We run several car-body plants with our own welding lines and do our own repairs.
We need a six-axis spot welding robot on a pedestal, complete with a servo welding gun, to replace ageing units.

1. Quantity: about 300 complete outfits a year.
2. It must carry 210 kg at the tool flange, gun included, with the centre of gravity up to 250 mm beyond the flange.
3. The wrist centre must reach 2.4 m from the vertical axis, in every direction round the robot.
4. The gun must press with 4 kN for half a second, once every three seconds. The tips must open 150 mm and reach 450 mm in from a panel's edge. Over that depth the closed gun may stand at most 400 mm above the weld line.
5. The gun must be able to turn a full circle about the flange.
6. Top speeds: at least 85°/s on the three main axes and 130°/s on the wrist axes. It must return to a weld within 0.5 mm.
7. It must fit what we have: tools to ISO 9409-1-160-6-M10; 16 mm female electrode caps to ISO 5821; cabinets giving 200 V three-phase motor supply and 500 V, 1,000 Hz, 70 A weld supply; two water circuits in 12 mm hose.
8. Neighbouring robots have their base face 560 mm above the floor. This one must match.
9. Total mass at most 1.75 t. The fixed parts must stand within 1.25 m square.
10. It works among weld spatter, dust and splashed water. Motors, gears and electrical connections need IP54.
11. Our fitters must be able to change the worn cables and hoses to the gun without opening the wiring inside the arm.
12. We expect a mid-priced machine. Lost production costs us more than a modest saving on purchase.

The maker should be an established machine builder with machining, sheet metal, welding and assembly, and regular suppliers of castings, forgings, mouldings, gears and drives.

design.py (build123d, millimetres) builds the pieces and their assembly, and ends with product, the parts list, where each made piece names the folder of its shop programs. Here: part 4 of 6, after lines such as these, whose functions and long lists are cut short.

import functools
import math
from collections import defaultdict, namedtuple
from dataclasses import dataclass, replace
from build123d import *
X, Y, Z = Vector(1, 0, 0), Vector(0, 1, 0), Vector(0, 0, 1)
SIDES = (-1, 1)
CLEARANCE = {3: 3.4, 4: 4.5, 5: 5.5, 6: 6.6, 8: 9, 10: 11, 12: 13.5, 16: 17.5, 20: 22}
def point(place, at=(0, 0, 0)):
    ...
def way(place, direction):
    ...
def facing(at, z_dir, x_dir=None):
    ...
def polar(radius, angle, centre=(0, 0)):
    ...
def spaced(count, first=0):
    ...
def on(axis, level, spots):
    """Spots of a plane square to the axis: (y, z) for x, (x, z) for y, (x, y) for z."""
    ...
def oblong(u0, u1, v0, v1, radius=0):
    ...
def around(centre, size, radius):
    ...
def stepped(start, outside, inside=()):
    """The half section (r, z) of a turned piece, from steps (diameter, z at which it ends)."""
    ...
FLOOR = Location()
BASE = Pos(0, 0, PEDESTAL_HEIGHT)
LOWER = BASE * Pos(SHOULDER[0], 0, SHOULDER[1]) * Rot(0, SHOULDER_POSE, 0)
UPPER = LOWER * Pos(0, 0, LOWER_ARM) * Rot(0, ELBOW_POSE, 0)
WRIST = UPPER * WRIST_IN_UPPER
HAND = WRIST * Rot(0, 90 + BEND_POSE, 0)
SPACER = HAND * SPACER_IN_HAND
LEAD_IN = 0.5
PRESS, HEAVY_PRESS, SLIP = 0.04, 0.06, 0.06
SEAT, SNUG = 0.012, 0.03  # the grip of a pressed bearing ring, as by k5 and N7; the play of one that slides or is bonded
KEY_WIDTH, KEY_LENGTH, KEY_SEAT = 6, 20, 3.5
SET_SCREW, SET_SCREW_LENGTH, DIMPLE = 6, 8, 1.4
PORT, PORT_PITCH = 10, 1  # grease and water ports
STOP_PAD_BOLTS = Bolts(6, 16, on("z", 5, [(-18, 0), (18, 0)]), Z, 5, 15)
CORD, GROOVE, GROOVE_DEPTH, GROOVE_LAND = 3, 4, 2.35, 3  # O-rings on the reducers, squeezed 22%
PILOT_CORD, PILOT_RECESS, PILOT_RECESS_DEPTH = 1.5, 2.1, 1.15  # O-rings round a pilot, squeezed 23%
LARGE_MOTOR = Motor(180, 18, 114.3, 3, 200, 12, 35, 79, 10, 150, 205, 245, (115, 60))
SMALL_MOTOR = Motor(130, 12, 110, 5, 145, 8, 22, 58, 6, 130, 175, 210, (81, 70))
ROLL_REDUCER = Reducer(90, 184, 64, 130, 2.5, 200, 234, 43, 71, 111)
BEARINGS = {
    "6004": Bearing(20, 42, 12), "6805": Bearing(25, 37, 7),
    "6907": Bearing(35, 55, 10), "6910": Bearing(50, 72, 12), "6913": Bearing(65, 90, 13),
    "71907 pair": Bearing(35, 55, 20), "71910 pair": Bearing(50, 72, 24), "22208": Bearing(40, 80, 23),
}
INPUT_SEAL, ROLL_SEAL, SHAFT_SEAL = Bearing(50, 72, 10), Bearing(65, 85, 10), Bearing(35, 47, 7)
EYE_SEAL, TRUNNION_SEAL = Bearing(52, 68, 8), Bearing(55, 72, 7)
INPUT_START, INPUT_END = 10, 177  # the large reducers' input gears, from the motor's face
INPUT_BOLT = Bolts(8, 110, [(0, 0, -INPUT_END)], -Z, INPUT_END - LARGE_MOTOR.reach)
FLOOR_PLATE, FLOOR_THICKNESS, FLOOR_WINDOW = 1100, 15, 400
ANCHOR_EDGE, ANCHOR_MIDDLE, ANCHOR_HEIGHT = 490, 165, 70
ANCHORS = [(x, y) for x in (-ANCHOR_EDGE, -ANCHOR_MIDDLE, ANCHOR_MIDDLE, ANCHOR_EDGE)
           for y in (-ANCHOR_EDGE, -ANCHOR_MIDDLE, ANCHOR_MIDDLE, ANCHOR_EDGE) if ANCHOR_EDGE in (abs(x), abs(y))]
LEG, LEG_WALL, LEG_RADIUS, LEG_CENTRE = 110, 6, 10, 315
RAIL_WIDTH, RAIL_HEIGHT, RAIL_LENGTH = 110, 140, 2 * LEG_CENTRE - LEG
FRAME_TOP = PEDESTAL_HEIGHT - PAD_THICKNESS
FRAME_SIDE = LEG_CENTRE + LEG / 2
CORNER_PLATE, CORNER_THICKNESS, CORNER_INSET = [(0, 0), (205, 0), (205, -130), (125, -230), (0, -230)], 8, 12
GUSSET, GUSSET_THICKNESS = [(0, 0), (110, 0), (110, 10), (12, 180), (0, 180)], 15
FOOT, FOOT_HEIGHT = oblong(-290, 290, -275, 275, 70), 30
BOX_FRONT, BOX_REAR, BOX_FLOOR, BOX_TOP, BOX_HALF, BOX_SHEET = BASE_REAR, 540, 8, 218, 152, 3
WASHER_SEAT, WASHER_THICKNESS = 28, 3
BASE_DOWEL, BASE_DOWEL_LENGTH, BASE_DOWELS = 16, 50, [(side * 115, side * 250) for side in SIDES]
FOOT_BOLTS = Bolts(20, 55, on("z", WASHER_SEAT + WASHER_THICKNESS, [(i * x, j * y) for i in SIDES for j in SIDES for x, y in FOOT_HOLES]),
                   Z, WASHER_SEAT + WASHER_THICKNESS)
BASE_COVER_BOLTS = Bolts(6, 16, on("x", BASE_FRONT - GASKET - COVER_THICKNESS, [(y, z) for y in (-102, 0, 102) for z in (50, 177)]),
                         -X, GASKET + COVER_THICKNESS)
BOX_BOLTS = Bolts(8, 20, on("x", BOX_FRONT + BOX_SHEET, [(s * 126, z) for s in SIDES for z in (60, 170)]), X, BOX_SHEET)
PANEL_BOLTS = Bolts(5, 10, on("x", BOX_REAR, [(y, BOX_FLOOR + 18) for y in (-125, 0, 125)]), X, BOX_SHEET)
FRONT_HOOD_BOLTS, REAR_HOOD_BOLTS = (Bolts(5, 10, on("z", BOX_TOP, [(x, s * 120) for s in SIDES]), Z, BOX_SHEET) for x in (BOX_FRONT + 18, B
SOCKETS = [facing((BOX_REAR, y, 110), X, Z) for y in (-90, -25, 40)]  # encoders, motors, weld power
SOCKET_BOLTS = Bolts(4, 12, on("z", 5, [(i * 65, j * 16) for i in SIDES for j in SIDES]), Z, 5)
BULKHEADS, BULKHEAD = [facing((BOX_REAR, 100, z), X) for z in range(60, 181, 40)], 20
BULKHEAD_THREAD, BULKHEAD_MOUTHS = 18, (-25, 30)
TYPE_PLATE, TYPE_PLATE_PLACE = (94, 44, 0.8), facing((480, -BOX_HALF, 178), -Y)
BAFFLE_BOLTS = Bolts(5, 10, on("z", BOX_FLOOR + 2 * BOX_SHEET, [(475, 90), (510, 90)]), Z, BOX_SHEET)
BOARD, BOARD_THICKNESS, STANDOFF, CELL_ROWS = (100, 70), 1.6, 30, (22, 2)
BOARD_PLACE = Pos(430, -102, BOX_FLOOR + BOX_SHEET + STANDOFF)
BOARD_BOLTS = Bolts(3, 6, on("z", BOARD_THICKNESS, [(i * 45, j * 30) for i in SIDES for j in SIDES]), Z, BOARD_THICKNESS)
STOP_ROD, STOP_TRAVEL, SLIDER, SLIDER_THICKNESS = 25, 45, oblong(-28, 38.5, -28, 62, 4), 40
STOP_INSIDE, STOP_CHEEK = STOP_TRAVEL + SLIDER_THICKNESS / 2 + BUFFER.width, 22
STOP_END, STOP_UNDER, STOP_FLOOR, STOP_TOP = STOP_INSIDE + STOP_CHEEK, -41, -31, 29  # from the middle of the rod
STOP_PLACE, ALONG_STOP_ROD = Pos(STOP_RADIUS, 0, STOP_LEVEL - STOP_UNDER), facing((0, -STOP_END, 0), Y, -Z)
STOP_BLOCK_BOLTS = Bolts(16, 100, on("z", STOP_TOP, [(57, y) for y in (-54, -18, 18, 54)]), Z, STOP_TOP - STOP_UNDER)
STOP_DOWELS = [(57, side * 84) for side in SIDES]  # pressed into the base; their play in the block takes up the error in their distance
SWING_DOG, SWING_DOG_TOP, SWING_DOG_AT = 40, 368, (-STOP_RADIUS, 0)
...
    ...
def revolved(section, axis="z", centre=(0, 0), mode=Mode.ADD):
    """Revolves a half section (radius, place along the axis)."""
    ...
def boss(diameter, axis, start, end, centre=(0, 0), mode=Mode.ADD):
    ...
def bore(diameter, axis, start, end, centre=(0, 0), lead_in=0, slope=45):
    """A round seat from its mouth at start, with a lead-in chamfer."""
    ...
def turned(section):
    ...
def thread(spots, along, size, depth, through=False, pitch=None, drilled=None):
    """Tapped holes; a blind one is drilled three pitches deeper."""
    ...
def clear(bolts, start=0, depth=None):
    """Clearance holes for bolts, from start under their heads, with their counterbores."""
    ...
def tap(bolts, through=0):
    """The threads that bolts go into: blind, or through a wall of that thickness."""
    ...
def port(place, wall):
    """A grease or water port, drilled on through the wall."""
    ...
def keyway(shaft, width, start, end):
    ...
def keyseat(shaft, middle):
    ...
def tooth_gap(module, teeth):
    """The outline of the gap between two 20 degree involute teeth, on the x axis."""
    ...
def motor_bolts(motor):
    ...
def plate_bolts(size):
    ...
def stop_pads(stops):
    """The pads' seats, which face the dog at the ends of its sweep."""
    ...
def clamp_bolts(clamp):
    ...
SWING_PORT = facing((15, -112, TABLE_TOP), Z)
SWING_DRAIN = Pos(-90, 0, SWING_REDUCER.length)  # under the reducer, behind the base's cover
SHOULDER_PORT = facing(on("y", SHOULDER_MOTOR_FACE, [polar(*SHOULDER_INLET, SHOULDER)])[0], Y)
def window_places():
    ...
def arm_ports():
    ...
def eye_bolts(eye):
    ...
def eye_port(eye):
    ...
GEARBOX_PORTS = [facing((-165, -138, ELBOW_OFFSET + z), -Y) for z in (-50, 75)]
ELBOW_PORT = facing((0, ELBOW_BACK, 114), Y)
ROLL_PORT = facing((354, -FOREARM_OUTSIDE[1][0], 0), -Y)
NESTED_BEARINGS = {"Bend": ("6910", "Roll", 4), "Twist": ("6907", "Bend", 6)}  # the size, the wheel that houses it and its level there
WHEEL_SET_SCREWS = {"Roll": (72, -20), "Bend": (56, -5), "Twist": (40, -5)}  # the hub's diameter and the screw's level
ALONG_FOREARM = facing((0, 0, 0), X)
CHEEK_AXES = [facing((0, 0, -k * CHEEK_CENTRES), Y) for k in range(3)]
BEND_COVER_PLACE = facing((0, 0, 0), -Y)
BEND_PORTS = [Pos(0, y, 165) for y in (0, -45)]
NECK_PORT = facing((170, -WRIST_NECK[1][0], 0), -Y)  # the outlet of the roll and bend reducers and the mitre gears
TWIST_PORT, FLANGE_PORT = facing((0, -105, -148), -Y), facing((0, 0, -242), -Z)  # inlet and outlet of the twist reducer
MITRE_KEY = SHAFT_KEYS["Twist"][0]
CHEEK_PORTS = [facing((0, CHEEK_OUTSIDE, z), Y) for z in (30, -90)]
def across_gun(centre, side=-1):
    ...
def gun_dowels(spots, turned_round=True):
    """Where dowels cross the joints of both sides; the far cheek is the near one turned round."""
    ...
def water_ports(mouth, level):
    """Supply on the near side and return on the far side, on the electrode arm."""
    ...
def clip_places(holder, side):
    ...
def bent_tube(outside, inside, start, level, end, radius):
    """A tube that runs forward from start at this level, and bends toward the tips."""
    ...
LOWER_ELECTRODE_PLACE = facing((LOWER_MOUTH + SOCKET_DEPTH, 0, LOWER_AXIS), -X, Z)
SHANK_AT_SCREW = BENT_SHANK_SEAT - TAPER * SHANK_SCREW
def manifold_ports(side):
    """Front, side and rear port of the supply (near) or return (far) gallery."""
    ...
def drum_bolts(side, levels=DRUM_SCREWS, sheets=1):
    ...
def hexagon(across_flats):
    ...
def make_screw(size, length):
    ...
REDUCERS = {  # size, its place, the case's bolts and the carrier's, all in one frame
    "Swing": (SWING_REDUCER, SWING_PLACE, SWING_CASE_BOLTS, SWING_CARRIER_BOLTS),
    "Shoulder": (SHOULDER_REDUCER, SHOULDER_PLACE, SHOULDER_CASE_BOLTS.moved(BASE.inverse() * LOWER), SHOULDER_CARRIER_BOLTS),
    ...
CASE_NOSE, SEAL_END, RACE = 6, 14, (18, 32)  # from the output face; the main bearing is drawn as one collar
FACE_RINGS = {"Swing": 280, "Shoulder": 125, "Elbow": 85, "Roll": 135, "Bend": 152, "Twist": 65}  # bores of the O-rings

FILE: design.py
@piece
def make_swing_input():
    with BuildPart() as sleeve:
        turned(stepped(-95, [(SLEEVE + 1.9, -20), (SLEEVE, SLEEVE_RECESS)], [(SLEEVE_BORE, SLEEVE_RECESS)]))
        tap(CENTRE_GEAR_BOLTS)
    return sleeve.part


@piece
def make_motor_input():
    with BuildPart() as gear:
        turned(stepped(-INPUT_END, [(INPUT_SEAL.bore, -INPUT_START)], [(CLEARANCE[8], -LARGE_MOTOR.reach), (LARGE_MOTOR.shaft, -INPUT_START)]))
        keyway(LARGE_MOTOR.shaft, LARGE_MOTOR.key, -LARGE_MOTOR.reach, 0)
    return gear.part


@piece
def make_roll_input():
    with BuildPart() as gear:
        turned(stepped(ROLL_INPUT_FRONT, [(ROLL_REDUCER.hollow - 0.1, 325), (ROLL_REDUCER.hollow + 16, 337), (ROLL_REDUCER.hollow - 0.1, 346),
                                       (ROLL_SEAL.bore, 384)], [(SHAFT_SEAL.outside, ROLL_INPUT_FRONT + SHAFT_SEAL.width), (42, 350), (SHAFTS["Roll"][0] + SLIP, 384)]))
        keyway(SHAFTS["Roll"][0], KEY_WIDTH, 350, 384)
    return gear.part


@piece
def make_mitre_input(name, end):
    (shaft, _, start, _), hollow = SHAFTS[name], REDUCERS[name][0].hollow - 0.1
    seat = [(shaft, COLLAR_BACK), (28, COLLAR_BACK + 2.5)] if name == "Twist" else [(shaft + PRESS, LARGE_MITRE.end)]
    with BuildPart() as gear:
        turned(stepped(start, [*seat, (hollow, end)]))
        keyseat(shaft, SHAFT_KEYS[name][0])
        if name == "Twist":
            thread([(0, 0, start)], Z, END_BOLT.size, END_BOLT.length)
    return gear.part


def mitre_toe(gear):
    """The root of the teeth at their inner end (r, z), which lies in the gear's front face."""
    pitch, depth = gear.module * gear.teeth / 2, 1.3 * gear.module / math.sqrt(2)
    inner = 1 - MITRE_FACE / (pitch * math.sqrt(2))
    return (pitch - depth) * inner, (pitch + depth) * inner


@piece
def make_mitre_gear(gear):
    """A straight mitre gear with its cone's apex at the origin."""
    large, pitch, slant = gear is LARGE_MITRE, gear.module * gear.teeth / 2, gear.module / math.sqrt(2)
    hub, shaft = (50, 35 + MITRE_PLAY) if large else (35, 20 + MITRE_PLAY)
    inner = 1 - MITRE_FACE / (pitch * math.sqrt(2))
    tip, heel = (pitch + slant, pitch - slant), (pitch - 2.4 * slant, pitch + 2.4 * slant)
    toe, shoulder = mitre_toe(gear), gear.start - SHIM
    back = shoulder - 0.5 if large else heel[1]
    web = [(heel[0] + heel[1] - back, back)] * large
    back_cone = Plane((0, 0, 2 * pitch), x_dir=X - Z, z_dir=X + Z)
    gap = back_cone * tooth_gap(gear.module, gear.teeth * math.sqrt(2))
    cutter = Solid.make_loft([gap.transform_geometry(Matrix([[k, 0, 0, 0], [0, k, 0, 0], [0, 0, k, 0]])) for k in (inner - 0.03, 1.03)], True)
    with BuildPart() as mitre:
        revolved([(shaft / 2, toe[1]), toe, (tip[0] * inner, tip[1] * inner), tip, heel, *web, (hub / 2 + 3, back), (hub / 2 + 3, shoulder), (hub / 2, shoulder),
                  (hub / 2, gear.end - LEAD_IN), (hub / 2 - LEAD_IN, gear.end), (shaft / 2 + 1, gear.end), (shaft / 2, gear.end - 1)])
        with PolarLocations(0, gear.teeth):
            add(cutter, mode=Mode.SUBTRACT)
        keyway(shaft, KEY_WIDTH, 0, gear.end)
        if large:
            bore(BEARINGS["6907"].outside + SNUG, "z", 0, SMALL_MITRE.start + BEARINGS["6907"].width)
            bore(44, "z", 0, SMALL_MITRE.start + BEARINGS["6907"].width + 1)
            bore(38, "z", 0, SMALL_MITRE.end + 3)
    return mitre.part


@piece
def make_spring_barrel():
    with BuildPart() as barrel:
        turned(stepped(-SPRING_BARREL_LENGTH, [(SPRING_BARREL, -40), (SPRING_SHROUD, 0), (SPRING_STUD, SPRING_STUD_LENGTH)],
                       [(SPRING_ROD + 0.1, 50 - SPRING_BARREL_LENGTH), (SPRING_BORE, -30), (0, SPRING_STUD_LENGTH)]))
        prism(oblong(-62, -30, -16, 16, 4), "z", -38, -4)  # charging valve
    return barrel.part


@piece
def make_spring_rod():
    with BuildPart() as rod:
        turned(stepped(-SPRING_STUD_LENGTH, [(SPRING_STUD, 0), (SPRING_ROD, SPRING_ROD_LENGTH - 30), (SPRING_BORE - 0.1, SPRING_ROD_LENGTH)]))
        turned(stepped(0, [(SPRING_SHROUD, SPRING_SHROUD_LENGTH)], [(0, 6), (SPRING_BARREL + 4, SPRING_SHROUD_LENGTH)]))
    return rod.part


ACTUATOR_SOCKETS = [(430, 70, side * 22) for side in SIDES]


@piece
def make_actuator_body():
    with BuildPart() as body:
        revolved(stepped(-100, [(56, -70), (70, -50)]), "x")
        prism(around((0, 0), (80, 80), 10), "x", -50, 135)
        prism(around((0, 0), (90, 90), 14), "x", 135, 235)
        prism(around((0, 0), (112, 112), 14), "x", 235, 262)
        prism(around((0, 0), (104, 104), 26), "x", 262, 470)
        revolved([(0, 470), (44, 470), (42, 530, 8), (0, 530)], "x")
        for offset in (-18, 0, 18):  # cooling ribs
            prism(around((0, offset), (108, 8), 1), "x", 285, 420)
            prism(around((offset, 0), (8, 108), 1), "x", 285, 420)
        for angle in spaced(4, 45):
            add(facing((262, *polar(68, angle)), X) * make_screw(5, 16))
        boss(50, "y", 0.2 - GUN_INSIDE, GUN_INSIDE - 0.2)
        for x, y, z in ACTUATOR_SOCKETS:
            prism(oblong(y - 26, y + 15, z - 16, z + 16, 4), "x", x, x + 30)
        for side in SIDES:
            bore(GUN_TRUNNION, "y", side * GUN_INSIDE, side * 42)
        bore(36.1, "x", -100, 200)
    return body.part


@piece
def make_actuator_rod():
    with BuildPart() as rod:
        boss(36, "x", 62 - ROD_REACH, 90)
        boss(42, "y", -12, 12, (-ROD_REACH, 0))
        prism(oblong(-ROD_REACH, 64 - ROD_REACH, -12, 12), "y", -12, 12)
        bore(ROD_EYE_SEAT, "y", -12, 12, (-ROD_REACH, 0))
    return rod.part


WELD_SOCKET, SENSOR_SOCKET = Pos(198, GUN_INSIDE + 16, -955), (245, 78, -865)
TRANSFORMER_PORTS = [facing((246, GUN_INSIDE, z), Y) for z in (-978, -948)]  # cooling water
TRANSFORMER_SEAM, TRANSFORMER_SCREWS = 206, [(214, -843), (214, -983), *((256, z) for z in (-843, -880, -946, -983))]  # of its terminal cover


def primary_nose(centre=(0, 0), play=0):
    return around(centre, [size - 6 + play for size in PRIMARY], 3)


def latch_windows(place=Location()):
    with Locations(place * Pos(0, 0, PRIMARY_LATCH[0][1])):
        Box(PRIMARY[0], 12, 4.1, align=(Align.CENTER, Align.CENTER, Align.MIN), mode=Mode.SUBTRACT)


@piece
def make_primary_socket():
    with BuildPart() as socket:
        prism(around((0, 0), PRIMARY, 4), "z", PRIMARY_BACK, PRIMARY_MOUTH)
        prism(around((0, 0), (102, 36), 6), "z", 0, PRIMARY_BOLTS.grip)
        prism(primary_nose(play=0.2), "z", 10, PRIMARY_MOUTH, mode=Mode.SUBTRACT)
        latch_windows()
        clear(PRIMARY_BOLTS)
    return socket.part


@piece
def make_primary_plug():
    with BuildPart() as plug:
        prism(around((0, 0), PRIMARY, 4), "z", PRIMARY_MOUTH, PRIMARY_END)
        prism(primary_nose(), "z", 10, PRIMARY_MOUTH)
        for side in SIDES:  # a latch at each end of the nose
            prism(around((side * 29, 0), (2, PRIMARY[1]), 0), "z", 10, PRIMARY_MOUTH, mode=Mode.SUBTRACT)
            prism([(side * x, z) for x, z in PRIMARY_LATCH], "y", -5, 5)
    return plug.part


@piece
def make_round_socket(size):
    with BuildPart() as socket:
        turned(stepped(BULKHEAD_MOUTHS[0], [(18, -BULKHEAD_THREAD), (BULKHEAD, 0), (size, BULKHEAD_MOUTHS[1])]))
        prism(hexagon(27), "z", 0, 5)
    return socket.part


@piece
def make_transformer():
    with BuildPart() as transformer:
        prism(TRANSFORMER, "y", -GUN_INSIDE, GUN_INSIDE)
        for bolts in (UPPER_TERMINAL_BOLTS, LOWER_TERMINAL_BOLTS):
            prism(around((0, bolts.seats[0][2]), (60, 50), 4), "x", TERMINAL_FACE, TRANSFORMER[0][0])
            tap(bolts)
        bottom, top = (z for _, z, _ in TRANSFORMER[::2])
        prism(oblong(-GUN_INSIDE, GUN_INSIDE, bottom, top), "x", TRANSFORMER_SEAM, TRANSFORMER_SEAM + 1, mode=Mode.SUBTRACT)
        prism(oblong(1 - GUN_INSIDE, GUN_INSIDE, bottom + 1, top - 1), "x", TRANSFORMER_SEAM, TRANSFORMER_SEAM + 1)
        add([facing(at, -Y) * make_screw(4, 10) for at in on("y", -GUN_INSIDE, TRANSFORMER_SCREWS)])
        boss(20, "y", GUN_INSIDE, SENSOR_SOCKET[1], SENSOR_SOCKET[::2])
        x, y, z = point(WELD_SOCKET)
        prism(around((x, y), (PRIMARY[0], 2 * (y - GUN_INSIDE)), 0), "z", z, z + PRIMARY_MOUTH)
        prism(primary_nose((x, y), 0.2), "z", z + 10, z + PRIMARY_MOUTH, mode=Mode.SUBTRACT)
        latch_windows(WELD_SOCKET)
        for bolts in (*TRANSFORMER_BOLTS, MANIFOLD_BOLTS):
            tap(bolts)
        for place in TRANSFORMER_PORTS:
            port(place, 15)
    return transformer.part


@piece
def make_sensor_hood():
    """The hood over the transformer's current coil terminals."""
    with BuildPart() as hood:
        prism(oblong(196, 258, -928, -888, 6), "y", -GUN_INSIDE, -98)
        revolved([(0, 258), (15, 258), (14, 285), (6, 330), (0, 330)], "x", (-82, -910))
    return hood.part

@piece
def make_shunt():
    front, rear = SHUNT_HOLDER_BOLTS.seats[0][0] - SHUNT, TERMINAL_FACE - BUS
    radius = (rear - front) / 2 - 1
    with BuildPart() as shunt:
        prism([(front, SHUNT_END), (front, SHUNT_TOP, radius), (rear, SHUNT_TOP, radius), (rear, SHUNT_END), (rear - SHUNT, SHUNT_END),
               (rear - SHUNT, SHUNT_TOP - SHUNT, radius - SHUNT), (front + SHUNT, SHUNT_TOP - SHUNT, radius - SHUNT), (front + SHUNT, SHUNT_END)],
              "y", -BUS_HALF, BUS_HALF)
        tap(SHUNT_BUS_BOLTS, SHUNT)
        clear(SHUNT_HOLDER_BOLTS)
    return shunt.part


@piece
def make_water_tube(side):
    start, level, radius = WATER_TUBES[side]
    up = math.copysign(1, level - TIP[1])
    with BuildPart() as tube:
        bent_tube(WATER_TUBE, WATER_TUBE - 2, start, level, TIP[1], radius)
        slant = [(-WATER_TUBE, 0), (WATER_TUBE, 0), (WATER_TUBE, TUBE_POINT + 1.5 * WATER_TUBE), (-WATER_TUBE, TUBE_POINT - 0.5 * WATER_TUBE)]
        prism([(TIP[0] + x, TIP[1] + up * z) for x, z in slant], "y", -WATER_TUBE, WATER_TUBE, mode=Mode.SUBTRACT)
    return tube.part


def water_tube_length(side):
    start, level, radius = WATER_TUBES[side]
    return round(start - TIP[0] + abs(level - TIP[1]) - TUBE_POINT - (2 - math.pi / 2) * radius)


ELBOW_FITTING, STRAIGHT_FITTING = (26, 0, HOLDER_HALF + CLIP_HEIGHT - ELECTRODE / 2), (0, 0, 28)  # their mouths


@piece
def make_elbow_fitting():
    reach, _, height = ELBOW_FITTING
    with BuildPart() as fitting:
        turned(stepped(-8, [(PORT, 0), (14, height)]))
        prism(around((0, 0), (20, 20), 3), "z", height - 10, height + 10)
        boss(18, "x", 10, reach, (0, height))
        bore(7, "z", -8, height)
        bore(8, "x", -4, reach, (0, height))
    return fitting.part


@piece
def make_straight_fitting():
    with BuildPart() as fitting:
        turned(stepped(-8, [(PORT, 0), (17, STRAIGHT_FITTING[2])]))
        prism(hexagon(19), "z", 0, 10)
        bore(7, "z", -8, STRAIGHT_FITTING[2])
    return fitting.part


@piece
def make_bulkhead():
    with BuildPart() as union:
        turned(stepped(BULKHEAD_MOUTHS[0], [(18, -BULKHEAD_THREAD), (BULKHEAD, 0), (22, BULKHEAD_MOUTHS[1])]))
        prism(hexagon(27), "z", 0, 8)
        bore(7, "z", *BULKHEAD_MOUTHS)
    return union.part


@piece
def make_gland(size):
    flats, height, passage = GLAND_SIZES[size]
    with BuildPart() as gland:
        revolved([*stepped(-GLAND_THREAD, [(size, 0), (flats - 1, height)])[:3], (flats / 2 - 0.5, height, 3), (0, height), (0, -GLAND_THREAD)])
        for start, end in ((0, 4), (height - 13, height - 5)):
            prism(hexagon(flats), "z", start, end)
        bore(passage, "z", -GLAND_THREAD, height)
    return gland.part


@piece
def make_hose_clip(size):
    half = size / 2 + 2
    with BuildPart() as clip:
        prism([(-half, 0), (22, 0), (22, 2), (half, 2), (half, CLIP_HEIGHT + half, half - 1), (-half, CLIP_HEIGHT + half, half - 1)], "x", -6, 6)
        bore(size, "x", -6, 6, (0, CLIP_HEIGHT))
        clear(CLIP_BOLT)
    return clip.part


@piece
def make_socket():
    with BuildPart() as socket:
        prism(around((0, 0), (140, 43), 4), "z", 0, 5)
        prism(around((0, 0), (118, 41), 6), "z", 5, 29)
        prism(around((0, 0), (111, 34), 2), "z", -15, 0)
        prism(around((0, 0), (111, 34), 3), "z", 18, 29, mode=Mode.SUBTRACT)
        clear(SOCKET_BOLTS)
    return socket.part


@piece
def make_standoff():
    with BuildPart() as standoff:
        prism(hexagon(5.5), "z", -STANDOFF, 0)
        boss(3, "z", -STANDOFF - 4, -STANDOFF)
        thread([(0, 0, 0)], -Z, 3, 6)
    return standoff.part


# ---------------------------------------------------------------- Copies, in the order of assembly

PLACES, BODIES, JOINS = defaultdict(list), defaultdict(list), []


def copy(name, body, place):
    PLACES[name].append(place)
    BODIES[body].append(f"{name}-{len(PLACES[name])}")
    return BODIES[body][-1]


def put(copies, frame, direction, travel=150):
    return {"put": [copies] if isinstance(copies, str) else copies, "from": way(frame, direction), "travel": travel}


def fit(name, body, place, direction=Z, travel=150, **joins):
    """One copy, brought along a direction of its own frame, and joined to others: press="Turret-1"."""
    label = copy(name, body, place)
    for kind, others in joins.items():
        JOINS.extend([label, other, kind] for other in ([others] if isinstance(others, str) else others))
    return put(label, place, direction, travel)


def last(name):
    return f"{name}-{len(PLACES[name])}"


def screws(bolts, body, frame):
    name = f"Screw M{bolts.size}x{bolts.length}"
    return put([copy(name, body, frame * Plane(Vector(seat), z_dir=bolts.out).location) for seat in bolts.seats], frame, bolts.out, bolts.length + bolts.sunk + 2)


def then(step, frame, *moves):
    """Further moves on the way out, where the first doesn't lead into the open."""
    return {"put": step["put"], "path": [step["from"] * step["travel"], *(way(frame, move) for move in moves)]}


def ring_of_screws(bolts, body, frame):
    """Screws round a neck, each brought in from its own side."""
    return [then(screws(replace(bolts, seats=[seat]), body, frame), frame, (Vector(seat) - bolts.out * bolts.out.dot(Vector(seat))) * 3)
            for seat in bolts.seats]


def group(name, steps, frame, direction, travel):
    return [{"group": name, "steps": steps}, put(f"@{name}", frame, direction, travel)]


def bearing(name, place, inner, outer, direction=Z, travel=150):
    """Both rings; inner and outer are each (body, the copy that the ring is pressed to), with "glue" if it is bonded, or (body,) if it slides."""
    rings = [copy(f"Bearing {name} {ring}", body, place) for ring, (body, *_) in (("inner", inner), ("outer", outer))]
    JOINS.extend([ring, *seat, "press"][:3] for ring, (_, *seat) in zip(rings, (inner, outer)) if seat)
    return put(rings, place, direction, travel)


def o_ring(body, place, inside, cord=CORD, direction=Z):
    return fit(f"O-ring {inside:g}x{cord}", body, place, direction, 30)


def pilot_ring(body, face, pilot, direction=Z):
    return o_ring(body, face * Pos(0, 0, -PILOT_RECESS_DEPTH / 2), pilot, PILOT_CORD, direction)


def spigot_ring(body, place, diameter):
    return {"put": [copy(f"Spigot ring {diameter}", body, place)], "in_place": "opened"}  # an O-ring is stretched into its groove


def plugs(body, frame, *places):
    return [fit("Grease plug", body, frame * place) for place in places]


def padded(stops, body, frame):
    return [then(step, frame, Y * -200) for place in stop_pads(stops)
            for step in (fit("Stop pad", body, frame * place, Z, 30), screws(STOP_PAD_BOLTS, body, frame * place))]


def end_screw(body, place):
    return [fit("End washer", body, place, Z, 200), screws(END_BOLT, body, place)]


def clinch_nuts(bolts, sheet):
    seats = [Vector(seat) - bolts.out * (bolts.grip + BOX_SHEET) for seat in bolts.seats]
    return [fit(f"Clinch nut M{bolts.size}", "frame", BASE * facing(seat, -bolts.out), Z, 10, press=sheet) for seat in seats]


def earth_screw_place(frame, name):
    return frame * EARTH_STUDS[name] * Pos(0, 0, EARTH_LUG * (STACKED_LUGS.get(name, 1) - 1))


def earth_stud(body, frame, name):
    """A toothed washer bites through the paint; the earth wires' lugs lie between it and the screw's head."""
    return [fit("Lock washer M8", body, frame * EARTH_STUDS[name], Z, 10), screws(EARTH_BOLT, body, earth_screw_place(frame, name))]


def key(body, place, shaft, level):
    return fit("Key", body, place * Pos(shaft / 2, 0, level), X, 8)


def set_screw(body, place, shaft, level):
    return fit("Set screw", body, place * facing((-shaft / 2 - SET_SCREW_LENGTH, 0, level), -X), Z, 20)


def motor(name, body, place, rotor_place=None):
    fixed = [copy(f"{name} {part}", body, place) for part in ("stator", "brake", "encoder")]
    return put([*fixed, copy(f"{name} rotor", f"{name.lower()} rotor", rotor_place or place)], place, Z)


def reducer(name, frame, case_body, carrier_body, input_body, input_place, direction, travel=250):
    """The unit, with an O-ring on its case's pilot and one in its carrier's face."""
    size, place = REDUCERS[name][0], frame * REDUCERS[name][1]
    unit = [put([copy(f"{name} reducer case", case_body, place), copy(f"{name} reducer seal", case_body, place),
                 copy(f"{name} reducer carrier", carrier_body, place), copy(f"{name} reducer input", input_body, input_place)], frame, direction),
            spigot_ring(case_body, place * Pos(0, 0, size.flange_to + GROOVE_LAND + GROOVE / 2), size.pilot),
            o_ring(carrier_body, place * Pos(0, 0, GROOVE_DEPTH / 2), FACE_RINGS[name], direction=-Z)]
    if name == "Swing":
        unit[0]["put"].append(copy("Swing reducer seal", case_body, place * facing((0, 0, size.length), -Z)))
    return group(f"{name.lower()} unit", unit, frame, direction, travel)


def meshed(place, teeth, mate, mate_teeth, contact=None):
    """A gear's place, turned so that a tooth stands in a gap of its mate."""
    contact = contact or (point(place) + point(mate)) / 2
    here, there = (math.degrees(math.atan2(at.Y, at.X)) for at in (point(gear.inverse(), contact) for gear in (place, mate)))
    return place * Rot(0, 0, here - (180 - there * mate_teeth) / teeth)


def pedestal_steps():
    quarters = [Rot(0, 0, angle) for angle in spaced(4)]
    steps = [fit("Floor plate", "frame", FLOOR)]
    steps += [fit("Leg", "frame", turn * Pos(LEG_CENTRE, LEG_CENTRE, FLOOR_THICKNESS), weld="Floor plate-1") for turn in quarters]
    for k, turn in enumerate(quarters):
        legs = {1: f"Leg-{k + 1}", -1: f"Leg-{(k - 1) % 4 + 1}"}
        steps.append(fit("Rail", "frame", turn * facing((LEG_CENTRE, -RAIL_LENGTH / 2, FRAME_TOP - RAIL_HEIGHT / 2), Y), X, weld=list(legs.values())))
        for side, leg in legs.items():
            corner = (FRAME_SIDE + CORNER_THICKNESS / 2, side * (FRAME_SIDE - CORNER_INSET), FRAME_TOP - 10)
            steps.append(fit("Corner plate", "frame", turn * facing(corner, X * -side, Y * -side), Z * -side, weld=[leg, last("Rail")]))
            steps.append(fit("Gusset", "frame", turn * facing((FRAME_SIDE, side * LEG_CENTRE, FLOOR_THICKNESS), -Y), X, 250, weld=[leg, "Floor plate-1"]))
    steps += [fit("Top pad", "frame", BASE * turn, weld=[f"Leg-{k + 1}", f"Rail-{k + 1}", f"Rail-{(k + 1) % 4 + 1}"]) for k, turn in enumerate(quarters)]
    for name, level in (("Anchor stud", ANCHOR_HEIGHT), ("Washer M20", FLOOR_THICKNESS), ("Nut M20", FLOOR_THICKNESS + WASHER_THICKNESS)):
        steps.append(put([copy(name, "frame", Pos(x, y, level)) for x, y in ANCHORS], FLOOR, Z, 80))
    (toe, rise), (heel, top) = GUSSET[2:4]
    lean = math.atan2(top - rise, toe - heel)
    foot = Pos(LEG_CENTRE, -FRAME_SIDE - toe - rise / math.tan(lean), FLOOR_THICKNESS)
    return steps + [fit("Sign", "frame", foot * Rot(math.degrees(lean), 0, 0), rests=["Floor plate-1", "Gusset-7"])]


def base_steps():
    place = BASE * STOP_PLACE
    rod = place * ALONG_STOP_ROD
    stop = [fit("Stop block", "frame", place), fit("Stop slider", "stop slider", place * Pos(0, -STOP_TRAVEL, 0)),
            *[fit("Stop buffer", "frame", place * facing((0, side * STOP_INSIDE, 0), Y * -side, Z), X, press="Stop rod-1") for side in SIDES],
            fit("Stop rod", "frame", rod, -Z, 300), set_screw("frame", rod, STOP_ROD - 2 * DIMPLE, STOP_CHEEK / 2)]
    return [fit("Base", "frame", BASE),
            *[fit("Base dowel", "frame", BASE * Pos(x, y, FOOT_HEIGHT - BASE_DOWEL_LENGTH), press="Base-1") for x, y in BASE_DOWELS],
            put([copy("Washer M20", "frame", BASE * Pos(x, y, WASHER_SEAT)) for x, y, _ in FOOT_BOLTS.seats], BASE, Z, 40),
            screws(FOOT_BOLTS, "frame", BASE), *[then(step, BASE, X * 100) for step in earth_stud("frame", BASE, "base")],
            *[fit("Base dowel", "frame", place * Pos(x, y, STOP_UNDER - BASE_DOWEL_LENGTH / 2), press="Base-1") for x, y in STOP_DOWELS],
            *group("swing stop", stop, BASE, Z, 150), screws(STOP_BLOCK_BOLTS, "frame", place)]


def bulkhead(name, body, place, wall):
    return [fit(name, body, place), fit("Bulkhead nut", body, place * facing((0, 0, -wall), -Z))]


def box_steps():
    tray = [fit("Box tray", "frame", BASE), *[nut for bolts in (PANEL_BOLTS, FRONT_HOOD_BOLTS, BAFFLE_BOLTS) for nut in clinch_nuts(bolts, "Box tray-1")],
            fit("Water baffle", "frame", BASE), screws(BAFFLE_BOLTS, "frame", BASE)]
    panel = [fit("Socket panel", "frame", BASE), *clinch_nuts(REAR_HOOD_BOLTS, "Socket panel-1"),
             fit("Earth stud", "frame", BASE * PANEL_STUD_PLACE, -Z, 20, press="Socket panel-1"),
             fit("Lock washer M6", "frame", BASE * PANEL_STUD_PLACE * Pos(0, 0, BOX_SHEET), Z, 40),
             fit("Nut M6", "frame", BASE * PANEL_STUD_PLACE * Pos(0, 0, BOX_SHEET + LOCK_WASHER + EARTH_LUG), Z, 40)]
    for place in SOCKETS:
        panel += [*clinch_nuts(SOCKET_BOLTS.moved(place), "Socket panel-1"), fit("Socket", "frame", BASE * place), screws(SOCKET_BOLTS, "frame", BASE * place)]
    for place in BULKHEADS:
        panel += bulkhead("Water bulkhead", "frame", BASE * place, BOX_SHEET)
    steps = [*group("box tray", tray, BASE, X, 150), screws(BOX_BOLTS, "frame", BASE),
             *group("socket panel", panel, BASE, X, 150), screws(PANEL_BOLTS, "frame", BASE)]
    board = BASE * BOARD_PLACE
    return steps + [put([copy("Standoff", "frame", board * Pos(x, y, 0)) for x, y, _ in BOARD_BOLTS.seats], board, Z, 250),
                    fit("Battery board", "frame", board, Z, 250), screws(BOARD_BOLTS, "frame", board)]


def swing_steps():
    gear, seat = BASE * Pos(0, 0, SWING_GEAR_LEVEL), BASE * SWING_MOTOR_PLACE
    pinion = meshed(gear * Pos(SWING_MOTOR_X, 0, 0), SWING_PINION.teeth, gear, CENTRE_GEAR.teeth)
    drive = [motor("Swing", "turret", seat, pinion * Pos(0, 0, MOTOR_PAD_TOP - SWING_GEAR_LEVEL)),
             fit("Swing pinion", "swing rotor", pinion, -Z), set_screw("swing rotor", pinion, LARGE_MOTOR.shaft, 50)]
    tube = [fit("Cable tube", "turret", BASE * Pos(0, 0, MOTOR_PAD_TOP), press="Turret-1"),
            spigot_ring("turret", BASE * Pos(0, 0, MOTOR_PAD_TOP + CABLE_TUBE_GROOVE + GROOVE / 2), CABLE_TUBE)]
    turret = [fit("Turret", "turret", BASE), fit("Swing dog", "turret", BASE * Pos(*SWING_DOG_AT), -Z, press="Turret-1")]
    mouth = MOTOR_PAD_TOP + max(z for _, z in CABLE_TUBE_SECTION)
    liner = fit("Cable liner", "turret", BASE * Pos(0, 0, mouth), Z, LINER_LENGTH + 20, press="Cable tube-1")
    drain = fit("Grease plug", "turret", BASE * SWING_PLACE * SWING_DRAIN, Z, 90)
    return [*reducer("Swing", BASE, "frame", "turret", "centre gear", gear, Z), screws(SWING_CASE_BOLTS, "frame", BASE),
            fit("Centre gear", "centre gear", gear), screws(CENTRE_GEAR_BOLTS, "centre gear", gear),
            *group("turret", turret, BASE, Z, 150), screws(SWING_CARRIER_BOLTS, "turret", BASE),
            *earth_stud("turret", BASE, "turret"),
            *group("cable tube", tube, BASE, Z, 300), liner, then(drain, BASE, X * -300),
            then(fit("Base bracket", "frame", BASE, Z, 12), BASE, Y * -65, X * 500), then(screws(BASE_BRACKET_BOLTS, "frame", BASE), BASE, Y * -150, X * 500),
            pilot_ring("turret", seat, LARGE_MOTOR.pilot),
            *group("swing motor", drive, BASE, Z, 200), screws(motor_bolts(LARGE_MOTOR), "turret", seat),
            *plugs("turret", BASE, SWING_PORT, SHOULDER_PORT), *padded(SHOULDER_STOPS, "turret", BASE),
            fit("Rating plate", "turret", BASE * RATING_PLACE), screws(plate_bolts(RATING_PLATE), "turret", BASE * RATING_PLACE)]


def direct_drive(name, body, seat, housing):
    """Seal, motor and the bolt that draws the reducer's input gear onto the motor's shaft."""
    return [fit("Input seal", body, seat * Pos(0, 0, -25), press=housing), motor(name, body, seat),
            screws(motor_bolts(LARGE_MOTOR), body, seat), screws(INPUT_BOLT, f"{name.lower()} rotor", seat)]


FOOT_PIVOT = point(BASE, (SPRING_FOOT[0], SPRING_PLANE, SPRING_FOOT[1]))
HEAD_PIVOT = point(LOWER, (SPRING_HEAD[0], SPRING_PLANE, SPRING_HEAD[1]))
SPRING_WAY = (HEAD_PIVOT - FOOT_PIVOT).normalized()


def shoulder_steps():
    seat = BASE * SHOULDER_MOTOR_PLACE
    steps = [*reducer("Shoulder", BASE, "lower arm", "turret", "shoulder rotor", seat, -Y), screws(SHOULDER_CARRIER_BOLTS, "turret", BASE),
             *direct_drive("Shoulder", "turret", seat, "Turret-1"),
             fit("Lower arm", "lower arm", LOWER, -Y, 300), screws(SHOULDER_CASE_BOLTS, "lower arm", LOWER),
             *plugs("lower arm", LOWER, *arm_ports())]
    for place in window_places():
        steps += [fit("Arm cover", "lower arm", LOWER * place), screws(WINDOW_BOLTS, "lower arm", LOWER * place)]
    foot, head = facing(FOOT_PIVOT, -Y, SPRING_WAY), facing(HEAD_PIVOT, -Y, -SPRING_WAY)
    sideways, ends = Y.cross(SPRING_WAY), []
    spring = [put([copy("Gas spring rod", "spring rod", facing(FOOT_PIVOT + SPRING_WAY * FOOT_EYE[1], SPRING_WAY, sideways)),
                   copy("Gas spring barrel", "spring barrel", facing(HEAD_PIVOT - SPRING_WAY * HEAD_EYE[1], SPRING_WAY, sideways))], FLOOR, Z)]
    for end, eye, place, body, link, casting in (("Foot", FOOT_EYE, foot, "spring rod", "turret", "Turret-1"),
                                                 ("Head", HEAD_EYE, head, "spring barrel", "lower arm", "Lower arm-1")):
        pin = place * Pos(0, 0, SPRING_PLANE - SPRING_SEAT)
        steps.append(fit("Balancer pin", link, pin, press=casting))
        spring += [fit(f"{end} eye", body, place, -X),
                   bearing("22208", place * Pos(0, 0, -BEARINGS["22208"].width / 2), (link, last("Balancer pin")), (body, f"{end} eye-1")),
                   fit("Eye seal", body, place * Pos(0, 0, 1 - EYE_WIDTH / 2), -Z, press=f"{end} eye-1"), fit("Grease nipple", body, place * eye_port(eye))]
        ends += [fit("Pin retainer", link, pin), screws(PIN_RETAINER_BOLT, link, pin), fit(f"{end} eye cap", body, place), screws(eye_bolts(eye), body, place)]
    return steps + group("balancer", spring, FLOOR, -Y, 150) + ends


def elbow_steps():
    seat = UPPER * ELBOW_MOTOR_PLACE
    elbow = [fit("Elbow housing", "upper arm", UPPER), *reducer("Elbow", UPPER, "upper arm", "lower arm", "elbow rotor", seat, -Y),
             screws(ELBOW_CASE_BOLTS, "upper arm", UPPER), *direct_drive("Elbow", "upper arm", seat, "Elbow housing-1"),
             *padded(ELBOW_STOPS, "upper arm", UPPER), *plugs("upper arm", UPPER, ELBOW_PORT, *GEARBOX_PORTS),
             *earth_stud("upper arm", UPPER, "elbow")]
    return [*group("elbow", elbow, UPPER, Y, 300), screws(ELBOW_CARRIER_BOLTS, "lower arm", LOWER)]


SHAFT_AXES = {"Roll": WRIST * ALONG_FOREARM, "Bend": WRIST * facing((0, 0, 0), X, -Y), "Twist": WRIST * ALONG_FOREARM}


def wheel_steps(name):
    """A nested wheel lies on its back under the press and takes its bearing, before it goes onto its shaft."""
    body, wheel = f"{name.lower()} shaft", SHAFT_AXES[name] * Pos(0, 0, WHEEL_AT[name])
    steps = [fit(f"{name} wheel", body, wheel)]
    if name not in NESTED_BEARINGS:
        return steps
    size, host, level = NESTED_BEARINGS[name]
    steps.append(bearing(size, SHAFT_AXES[host] * Pos(0, 0, WHEEL_AT[host] + level),
                         (body, f"{name} wheel-1"), (f"{host.lower()} shaft", f"{host} wheel-1", "glue"), -Z))
    return group(f"{name.lower()} wheel", steps, wheel, Z, 150)


def forearm_steps():
    """The shafts are stacked in the forearm on the bench, the first hub chilled and shrunk into its bearing; the whole goes into the gearbox, onto its shim."""
    axis, rear = WRIST * ALONG_FOREARM, SHAFTS["Twist"][3]
    tube = [fit("Forearm", "upper arm", WRIST), fit("Taper plug", "upper arm", WRIST * ROLL_PORT),
            bearing("6913", axis * Pos(0, 0, ROLL_BEARING_AT), ("roll shaft", "Roll wheel-1"), ("upper arm", "Forearm-1")),
            fit("Roll bearing retainer", "upper arm", axis), screws(ROLL_RETAINER_BOLTS, "upper arm", axis),
            pilot_ring("upper arm", WRIST * facing((GEARBOX_FRONT, 0, 0), -X), GEARBOX_MOUTH, -Z)]
    for name, place in SHAFT_AXES.items():
        body, (shaft, _, start, end) = f"{name.lower()} shaft", SHAFTS[name]
        parts = [fit(f"{name} shaft", body, place * Pos(0, 0, start)), key(body, place, shaft, SHAFT_KEYS[name][1]), *wheel_steps(name),
                 set_screw(body, place * Pos(0, 0, WHEEL_AT[name]), shaft - 2 * DIMPLE, WHEEL_SET_SCREWS[name][1])]
        if name == "Roll":
            parts.append(key(body, place, shaft, SHAFT_KEYS[name][0]))
        if name == "Bend":
            parts.insert(1, fit("Steady bush", body, place, -Z, 520, glue="Bend shaft-1"))
        if name == "Twist":
            parts.append(bearing("6004", place * Pos(0, 0, rear - BEARINGS["6004"].width), (body, "Twist shaft-1"), ("upper arm",)))
        tube += group(body, parts, WRIST, X, end - start + 100)
    steps = [fit("Stack shim", "upper arm", axis * Pos(0, 0, STACK_FLOOR - STACK_SHIM), -Z, 250),
             *group("forearm", tube, WRIST, -X, 250), *ring_of_screws(FOREARM_BOLTS, "upper arm", WRIST),
             fit("Roll seal", "upper arm", axis * Pos(0, 0, ROLL_WALL[0] + 1), -Z, 450, press="Forearm-1"),
             *reducer("Roll", WRIST, "upper arm", "wrist", "roll shaft", axis, -X, 450), screws(ROLL_CASE_BOLTS, "upper arm", WRIST),
             fit("Shaft seal", "roll shaft", axis * Pos(0, 0, ROLL_INPUT_FRONT), -Z, 300, press="Roll reducer input-1"),
             *[key(f"{name.lower()} shaft", SHAFT_AXES[name], SHAFTS[name][0], SHAFT_KEYS[name][0]) for name in ("Bend", "Twist")]]
    for name, place in WRIST_MOTOR_PLACES.items():
        body, seat, reach = f"{name.lower()} rotor", WRIST * place, GEARBOX_REAR - WHEEL_AT[name]
        pinion = meshed(seat * Pos(0, 0, -reach), WRIST_PINION.teeth, SHAFT_AXES[name] * Pos(0, 0, WHEEL_AT[name]), WRIST_WHEEL.teeth)
        drive = [motor(name, "upper arm", seat, pinion * Pos(0, 0, reach)), fit(f"{name} pinion", body, pinion, -Z),
                 set_screw(body, pinion, SMALL_MOTOR.shaft, PINION_END - WHEEL_AT[name] - 8)]
        steps += [pilot_ring("upper arm", seat, SMALL_MOTOR.pilot), *group(f"{name.lower()} motor", drive, WRIST, X, 400),
                  screws(motor_bolts(SMALL_MOTOR), "upper arm", seat)]
    return steps


def mitre_mate(place, mate, gear):
    return meshed(place, gear.teeth, mate, gear.teeth, point(place, Z) + way(mate, Z))


def shimmed(gear, body, place, **joins):
    size = "Large" if gear is LARGE_MITRE else "Small"
    return [fit(f"{size} mitre gear", body, place, **joins), fit(f"{size} shim", body, place * Pos(0, 0, gear.start - SHIM))]


def mitre_unit(gear, body, place, housing_body, housing, **joins):
    """A mitre gear with its shim, its pair of bearings and their nut or collar; the outer rings are bonded against their shoulder."""
    large = gear is LARGE_MITRE
    steps = shimmed(gear, body, place, **joins)
    steps += [bearing("71910 pair" if large else "71907 pair", place * Pos(0, 0, gear.start), (body, steps[0]["put"][0]), (housing_body, housing, "glue")),
              fit("Lock nut", body, place * Pos(0, 0, LARGE_PAIR_END)) if large else fit("Clamp collar", body, place)]
    return group(f"{body} mitre", steps, place, -Z, 200)


def mitre_screw(body, place):
    """Draws a small mitre gear, its bearings and its collar against the shaft's shoulder."""
    return end_screw(body, place * facing((0, 0, mitre_toe(SMALL_MITRE)[1]), -Z))

def cheek_gear(body, place, seat):
    gear = [fit("Cheek gear", body, place), bearing("6805", place * Pos(0, 0, CHEEK_BEARING_AT), (body, last("Cheek gear")), ("hand", seat, "glue"), -Z),
            key(body, place, 20, MITRE_KEY)]
    return group(body, gear, HAND, Y, 200) + mitre_screw(body, place)


def wrist_steps():
    axis, cheek = WRIST * ALONG_FOREARM, [HAND * place for place in CHEEK_AXES]
    bend_input = mitre_mate(WRIST * BEND_COVER_PLACE, SHAFT_AXES["Bend"], LARGE_MITRE)
    upper = mitre_mate(cheek[0], SHAFT_AXES["Twist"], SMALL_MITRE)
    idler = meshed(cheek[1], CHEEK_GEAR.teeth, upper, CHEEK_GEAR.teeth)
    lower = meshed(cheek[2], CHEEK_GEAR.teeth, idler, CHEEK_GEAR.teeth)
    twist_input = mitre_mate(HAND * facing((0, 0, -2 * CHEEK_CENTRES), -Z), lower, SMALL_MITRE)

    nose = [*shimmed(SMALL_MITRE, "twist shaft", SHAFT_AXES["Twist"]),
            bearing("6907", axis * Pos(0, 0, SMALL_MITRE.start), ("twist shaft", "Small mitre gear-1"), ("bend shaft", "Large mitre gear-1", "glue"))]
    neck = [fit("Neck cartridge", "wrist", axis), *mitre_unit(LARGE_MITRE, "bend shaft", SHAFT_AXES["Bend"], "wrist", "Neck cartridge-1"),
            *group("twist mitre", nose, axis, -Z, 150)]
    base = [fit("Wrist base", "wrist", WRIST), fit("Taper plug", "wrist", WRIST * NECK_PORT),
            *mitre_unit(SMALL_MITRE, "upper cheek gear", upper, "wrist", "Wrist base-1"),
            bearing("6910", cheek[0] * Pos(0, 0, TRUNNION_NOSE), ("hand", "Trunnion-1", "glue"), ("wrist", "Wrist base-1")),
            fit("Trunnion seal", "wrist", cheek[0] * Pos(0, 0, WRIST_FAR - TRUNNION_SEAL.width), press="Wrist base-1"),
            *group("neck cartridge", neck, WRIST, X, 300), screws(NECK_CARTRIDGE_BOLTS, "wrist", axis)]
    bend = [*reducer("Bend", WRIST, "hand", "wrist", "bend input", bend_input, -Y),
            then(key("bend input", bend_input, SHAFTS["Bend"][0], SHAFT_KEYS["Bend"][0]) | {"travel": 5}, bend_input, Z * -60),
            *mitre_unit(LARGE_MITRE, "bend input", bend_input, "wrist", "Bend reducer carrier-1", press="Bend reducer input-1")]
    twist = [*reducer("Twist", HAND, "hand", "gun", "twist input", twist_input, -Z),
             then(key("twist input", twist_input, 20, MITRE_KEY) | {"travel": 5}, twist_input, Z * -60),
             *mitre_unit(SMALL_MITRE, "twist input", twist_input, "hand", "Twist reducer case-1"), *mitre_screw("twist input", twist_input)]
    trunnion = [fit("Trunnion", "hand", cheek[0]), spigot_ring("hand", cheek[0] * Pos(0, 0, TRUNNION_GROOVE + GROOVE / 2), TRUNNION_SEAT)]
    fork = [fit("Rocking housing", "hand", HAND), fit("Idler pin", "hand", cheek[1], press="Rocking housing-1")]
    steps = [*group("wrist base", base, WRIST, -X, 350), *ring_of_screws(ROLL_CARRIER_BOLTS, "wrist", WRIST),
             *group("fork", fork, HAND, -Z, 350), fit("Taper plug", "hand", HAND * TWIST_PORT),
             *group("trunnion", trunnion, HAND, Y, 150), screws(CHEEK_SLEEVE_BOLTS, "hand", cheek[0]), *cheek_gear("upper cheek gear", upper, "Trunnion-1"),
             *group("bend reducer", bend, WRIST, -Y, 200), screws(BEND_CARRIER_BOLTS, "wrist", WRIST),
             fit("Bend cover", "hand", HAND * BEND_COVER_PLACE), screws(BEND_CASE_BOLTS, "hand", HAND), *plugs("hand", HAND * BEND_COVER_PLACE, *BEND_PORTS),
             *group("twist reducer", twist, HAND, -Z, 150), screws(TWIST_CASE_BOLTS, "hand", HAND)]
    cartridge = [fit("Cheek cartridge", "hand", cheek[2]), *mitre_unit(SMALL_MITRE, "lower cheek gear", lower, "hand", "Cheek cartridge-1"),
                 *cheek_gear("lower cheek gear", lower, "Cheek cartridge-1")]
    idler_seat = cheek[1] * Pos(0, 0, IDLER_BEARING_AT)
    wheel = [fit("Idler gear", "idler gear", idler), bearing("6004", idler_seat, ("hand", "Idler pin-1"), ("idler gear", "Idler gear-1", "glue"))]
    flange = [fit("Tool flange", "gun", SPACER), fit("Dowel", "gun", SPACER * Pos(DOWEL_AT) * Pos(0, 0, -10), -Z, press="Tool flange-1")]
    return steps + [*group("cheek cartridge", cartridge, HAND, Y, 200), screws(CHEEK_SLEEVE_BOLTS, "hand", cheek[2]),
                    *group("idler gear", wheel, HAND, Y, 150), *end_screw("hand", idler_seat * Pos(0, 0, BEARINGS["6004"].width)),
                    fit("Cheek gasket", "hand", HAND, Y), fit("Cheek cover", "hand", HAND, Y),
                    screws(CHEEK_BOLTS, "hand", HAND), *plugs("hand", HAND, *CHEEK_PORTS),
                    *group("tool flange", flange, SPACER, -Z, 150), screws(TWIST_CARRIER_BOLTS, "gun", SPACER), *plugs("gun", SPACER, FLANGE_PORT)]


def electrode_steps(holder, body, mouth, level, pinch, arm):
    """The water plug and tube of an electrode arm, and its holder with fittings and clips."""
    side = "Upper" if holder == "moving" else "Lower"
    tip = HAND * facing((TIP[0], 0, TIP[1]), Z if holder == "moving" else -Z)
    steps = [fit("Water plug", body, HAND * facing((mouth + SOCKET_DEPTH, 0, level), -X), -Z, solder=arm),
             {"put": [copy(f"{side} water tube", body, HAND)], "in_place": "threaded"},
             fit("Electrode cap", body, tip, -Z, press="Straight shank-1" if holder == "moving" else "Bent shank-1"),
             fit(f"{holder.capitalize()} holder", body, HAND, X, 200, clamp=arm), screws(pinch, body, HAND)]
    JOINS.append([f"{side} water tube-1", last("Water plug"), "press"])
    steps += [fit("Elbow fitting", body, HAND * place) for place in water_ports(mouth, level)]
    for place in clip_places(holder, -1) + clip_places(holder, 1):
        steps += [fit("Hose clip", body, HAND * place), screws(CLIP_BOLT, body, HAND * place)]
    return steps


def lap(bolts, body="gun"):
    """The bolts of a joint that carries the weld current, on their conical washers."""
    seats = [HAND * facing(Vector(seat) - bolts.out * CONICAL_WASHER.width, bolts.out) for seat in bolts.seats]
    return [put([copy("Conical washer", body, seat) for seat in seats], HAND, bolts.out, bolts.length), screws(bolts, body, HAND)]


def gun_steps():
    pivot, rod_pin = HAND * across_gun(PIVOT_AT), HAND * across_gun(ROD_PIN_AT)
    fixed = [fit("Lower electrode arm", "gun", HAND * LOWER_ELECTRODE_PLACE), fit("Bent shank", "gun", HAND, -X, press="Lower electrode arm-1"),
             set_screw("gun", HAND * LOWER_ELECTRODE_PLACE, SHANK_AT_SCREW - 2 * DIMPLE, LOWER_LENGTH - SHANK_SCREW),
             *electrode_steps("fixed", "gun", LOWER_MOUTH, LOWER_AXIS, LOWER_PINCH, "Lower electrode arm-1")]
    moving = [fit("Upper electrode arm", "gun arm", HAND),
              fit("Straight shank", "gun arm", HAND * Pos(TIP[0], 0, TIP[1]), -Z, press="Upper electrode arm-1"),
              *electrode_steps("moving", "gun arm", UPPER_MOUTH, UPPER_AXIS, UPPER_PINCH, "Upper electrode arm-1"),
              *[fit("Pivot bush", "gun arm", HAND * across_gun(PIVOT_AT, side), press="Moving holder-1") for side in SIDES],
              fit("Shunt", "gun", HAND, X), *[then(step, HAND, Y * -100) for step in lap(SHUNT_HOLDER_BOLTS, "gun arm")]]
    actuator = [put([copy("Actuator body", "actuator", HAND * ACTUATOR_PLACE), copy("Actuator rod", "actuator rod", HAND * ACTUATOR_PLACE)], HAND, Z),
                *[fit("Rod bush", "actuator rod", HAND * across_gun(ROD_PIN_AT, side), press="Actuator rod-1") for side in SIDES]]

    def both(pair):
        return [screws(bolts, "gun", HAND) for bolts in pair]

    def kept_pin(name, place):
        return [fit(name, "gun", place, Z, 250), fit("Pin keeper", "gun", place), screws(KEEPER_BOLTS, "gun", place)]

    def dowels(places, holder):
        return [fit("Gun dowel", "gun", HAND * place * Pos(0, 0, -GUN_DOWEL_DEPTH), press=holder) for place in places]

    gun = [put([copy("Transformer", "gun", HAND), copy("Sensor hood", "gun", HAND)], HAND, Z),
           fit("Lower bus bar", "gun", HAND, -X), *lap(LOWER_TERMINAL_BOLTS),
           fit("Upper bus bar", "gun", HAND, -X), *lap(UPPER_TERMINAL_BOLTS),
           fit("Manifold", "gun", HAND, -Z), screws(MANIFOLD_BOLTS, "gun", HAND),
           *[fit(name, "gun", HAND * place, Z, 30) for side in SIDES
             for name, place in zip(("Straight fitting", "Elbow fitting", "Elbow fitting"), manifold_ports(side))],
           *[fit("Straight fitting", "gun", HAND * place) for place in TRANSFORMER_PORTS],
           fit("Side plate", "gun", HAND, -Y), fit("Side plate", "gun", HAND * FAR_SIDE, Y), *both(TRANSFORMER_BOLTS),
           fit("Gun tie", "gun", HAND, X, 300), *both(TIE_BOLTS), *group("fixed arm", fixed, HAND, -X, 300),
           *[fit("Insulating block", "gun", HAND * Pos(0, y, 0), -Z, 200) for y in (0, GUN_INSIDE + HOLDER_HALF)],
           *[put([copy("Insulating sleeve", "gun", HAND * across_gun(spot, side)) for spot in FIXED_SPOTS], HAND, Y * side) for side in SIDES],
           *[put([copy("Thick washer", "gun", HAND * across_gun(spot, side) * Pos(0, 0, GUN_OUTSIDE + SLEEVE_COLLAR)) for spot in FIXED_SPOTS], HAND, Y * side)
             for side in SIDES],
           screws(FIXED_BOLTS, "gun", HAND), put([copy("Nut M12", "gun", HAND * across_gun(spot, 1) * Pos(0, 0, FIXED_BOLT_SEAT)) for spot in FIXED_SPOTS], HAND, Y),
           *lap(HEEL_BOLTS), *group("moving arm", moving, HAND, Z, 400), *kept_pin("Pivot pin", pivot), fit("Grease nipple", "gun", pivot * PIVOT_PORT),
           *lap(SHUNT_BUS_BOLTS), *group("actuator", actuator, HAND, X, 500),
           fit("Rod pin", "gun arm", rod_pin), fit("Rod pin cap", "gun arm", HAND * across_gun(ROD_PIN_AT, 1)), screws(ROD_PIN_BOLT, "gun arm", rod_pin)]
    for side in SIDES:
        gun += kept_pin("Actuator pin", HAND * across_gun(TRUNNION_AT, side))
    spacer = [fit("Spacer foot", "gun", SPACER),
              *[fit("Spacer web", "gun", SPACER * Pos(0, side * (WEB_INSIDE + WEB_THICKNESS / 2), 0), weld="Spacer foot-1") for side in SIDES],
              fit("Spacer flange", "gun", SPACER, weld=["Spacer web-1", "Spacer web-2"])]
    gun += [fit("Bracket bridge", "gun", HAND), *dowels(gun_dowels(PLATE_DOWELS, False), "Bracket bridge-1"), *both(PLATE_BRIDGE_BOLTS),
            *[fit("Bracket cheek", "gun", HAND * place, -Y) for place in CHEEK_PLACES],
            *dowels(gun_dowels(CHEEK_DOWELS), "Bracket bridge-1"), *both(CHEEK_BRIDGE_BOLTS),
            fit("Bracket top", "gun", HAND), *dowels(gun_dowels(TOP_DOWELS), "Bracket top-1"), *both(TOP_BOLTS),
            *[fit("Dowel", "gun", SPACER * Pos(x, y, GUN_TOP - 10), press="Bracket top-1") for x, y in SPACER_DOWELS],
            fit("Name plate", "gun", HAND * NAME_PLATE_PLACE), screws(plate_bolts(NAME_PLATE), "gun", HAND * NAME_PLATE_PLACE),
            *group("spacer", spacer, HAND, Z, 150), screws(replace(GUN_BOLTS, seats=GUN_BOLTS.seats[:4]), "gun", SPACER),
            *ring_of_screws(replace(GUN_BOLTS, seats=GUN_BOLTS.seats[4:]), "gun", SPACER)]
    return [*group("gun", gun, HAND, -Z, 100), *ring_of_screws(TOOL_BOLTS, "gun", SPACER)]


CLAMP_CAPS = {}


def clamp_steps(name, half):
    clamp, body, frame, place = CLAMPS[name]
    steps = [fit(f"{CLAMP_NAMES[clamp]} clamp {half}", body, frame * place, Z, 40)]
    if half == "cap":
        CLAMP_CAPS[name] = steps[0]["put"][0]
        steps.append(screws(clamp_bolts(clamp), body, frame * place))
    ways_out = {"base": (X * -140, Z * 250), "swing foot": (Z * 350,), "spacer": (X * 150,)}
    return [then(step, frame * place, *ways_out[name]) for step in steps] if name in ways_out else steps


def junction_cover(end):
    place = UPPER * JUNCTION_COVER_PLACES[end]
    return [fit("Junction gasket", "upper arm", place, X), fit("Junction cover", "upper arm", place, X), screws(JUNCTION_COVER_BOLTS[end], "upper arm", UPPER)]


def guide_steps():
    roll, guide, wall = WRIST * ROLL_BRACKET_PLACE, HAND * HOSE_GUIDE_PLACE, JUNCTION_FACE - JUNCTION_BACK
    box = [fit("Junction box", "upper arm", UPPER), fit("Primary socket", "upper arm", UPPER * PRIMARY_PLACE), screws(PRIMARY_BOLTS, "upper arm", UPPER * PRIMARY_PLACE)]
    for name, (_, place) in GUN_SOCKETS.items():
        socket, nut = bulkhead(f"{name} socket", "upper arm", UPPER * place, SOCKET_WALL)
        box += [socket, then(nut | {"travel": 25}, UPPER, X * -100)]
    box += [*[fit(f"Gland M{size}", "upper arm", UPPER * place) for size, place in GLANDS.values()],
            *[step for name in ("junction", "pack") for step in earth_stud("upper arm", UPPER, name)], *junction_cover(0)]
    junction = [fit("Rear bracket", "upper arm", UPPER), *[step for place in UNIONS for step in bulkhead("Water bulkhead", "upper arm", UPPER * place, wall)],
                *group("junction box", box, UPPER, -Y, 150), screws(JUNCTION_BOLTS, "upper arm", UPPER)]
    steps = [fit("Turret guard", "turret", BASE, Z, 30), screws(TURRET_GUARD_BOLTS, "turret", BASE),
             fit("Turret bracket", "turret", BASE, Y), screws(TURRET_BRACKET_BOLTS, "turret", BASE),
             fit("Column bracket", "turret", BASE, Y, 300), then(screws(COLUMN_BRACKET_BOLTS, "turret", BASE), BASE, Y * 300),
             *[fit("Guard post", "lower arm", LOWER * facing(at, -Y)) for at in on("y", POST_SEAT, POSTS)],
             fit("Arm guard", "lower arm", LOWER, -Y), screws(ARM_GUARD_BOLTS, "lower arm", LOWER), *earth_stud("lower arm", LOWER, "arm"),
             fit("Elbow bracket", "upper arm", UPPER, -Y), screws(ELBOW_BRACKET_BOLTS, "upper arm", UPPER),
             *group("junction", junction, UPPER, Y, 150), screws(REAR_BRACKET_BOLTS, "upper arm", UPPER),
             then(fit("Fork bracket", "upper arm", UPPER, Z, 300), UPPER, X * 300), *[screws(bolts, "upper arm", UPPER) for bolts in FORK_BRACKET_BOLTS],
             fit("Roll bracket", "wrist", roll, Y, 200),
             then(screws(ROLL_BRACKET_BOLTS, "wrist", roll), roll, Y * 200),
             *earth_stud("wrist", roll, "wrist"),
             fit("Hand bracket", "hand", HAND, Y), screws(HAND_BRACKET_BOLTS, "hand", HAND)]
    steps += [step for half in ("foot", "cap") for name in CLAMPS for step in clamp_steps(name, half)]
    clip = [fit("Cable clip", "upper arm", UPPER * MOTOR_CLIP_PLACE), screws(CLIP_BOLT, "upper arm", UPPER * MOTOR_CLIP_PLACE)]
    steps += [then(step | {"travel": 35}, UPPER, X * 300) for step in clip]
    return steps + [fit("Hose guide", "hand", guide * Rot(0, 0, 180), -Y), fit("Hose guide", "hand", guide, Y), screws(HOSE_GUIDE_BOLTS, "hand", guide),
                    fit("Primary plug", "upper arm", UPPER * PRIMARY_PLACE, snap="Primary socket-1"),
                    fit("Primary plug", "gun", HAND * WELD_SOCKET, snap="Transformer-1")]


def cover_steps():
    hood = [fit("Box hood", "frame", BASE),
            *[fit("Hood foam", "frame", BASE * Pos(0, side * (BOX_HALF - BOX_SHEET - BOX_FOAM / 2), 0), X, 250, glue="Box hood-1") for side in SIDES]]
    steps = [fit("Base gasket", "frame", BASE, -X), fit("Base cover", "frame", BASE, -X), screws(BASE_COVER_BOLTS, "frame", BASE),
             *group("box hood", hood, BASE, X, 300), screws(FRONT_HOOD_BOLTS, "frame", BASE), screws(REAR_HOOD_BOLTS, "frame", BASE),
             fit("Type plate", "frame", BASE * TYPE_PLATE_PLACE, glue="Box hood-1"), *junction_cover(1)]
    for side, name in zip(SIDES, ("Near drum half", "Far drum half")):
        steps += [fit(name, "upper arm", WRIST, Y * side, 300), *[screws(bolts, "upper arm", WRIST) for bolts in drum_bolts(side, DRUM_SCREWS[1:])]]
    steps += [fit("Drum strap", "upper arm", WRIST, Z - Y, 100),
              *[screws(bolts, "upper arm", WRIST) for bolts in drum_bolts(-1, DRUM_SCREWS[:1])[:1] + drum_bolts(-1, DRUM_SCREWS[:1], 2)[1:]]]
    roll = WRIST * Rot(ROLL_MARK_ANGLE, 0, 0)
    return steps + [fit("Drum visor", "upper arm", WRIST, Y, 300), *[screws(bolts, "upper arm", WRIST) for bolts in drum_bolts(1, DRUM_SCREWS[:1], 2)],
                    fit("Roll mark", "wrist", roll * Pos(ROLL_FACE - 1, 0, 0) * Rot(0, 180, 0), Y, 60, glue="Wrist base-1"),
                    fit("Roll mark", "upper arm", roll * Pos(ROLL_FACE + CASE_NOSE + 1, 0, 0), Y, 60, glue="Roll reducer case-1"),
                    fit("Twist mark", "gun", HAND * Rot(0, 0, TWIST_MARK_ANGLE - 90) * facing((0, 0, -224), X, -Z), Y, 60, glue="Tool flange-1")]


ORDER = [*pedestal_steps(), *base_steps(), *swing_steps(), *box_steps(), *shoulder_steps(), *elbow_steps(), *forearm_steps(),
         fit("Drum mouth", "upper arm", WRIST * ALONG_FOREARM, -Z, 650), *wrist_steps(), *gun_steps(), *guide_steps(), *cover_steps()]
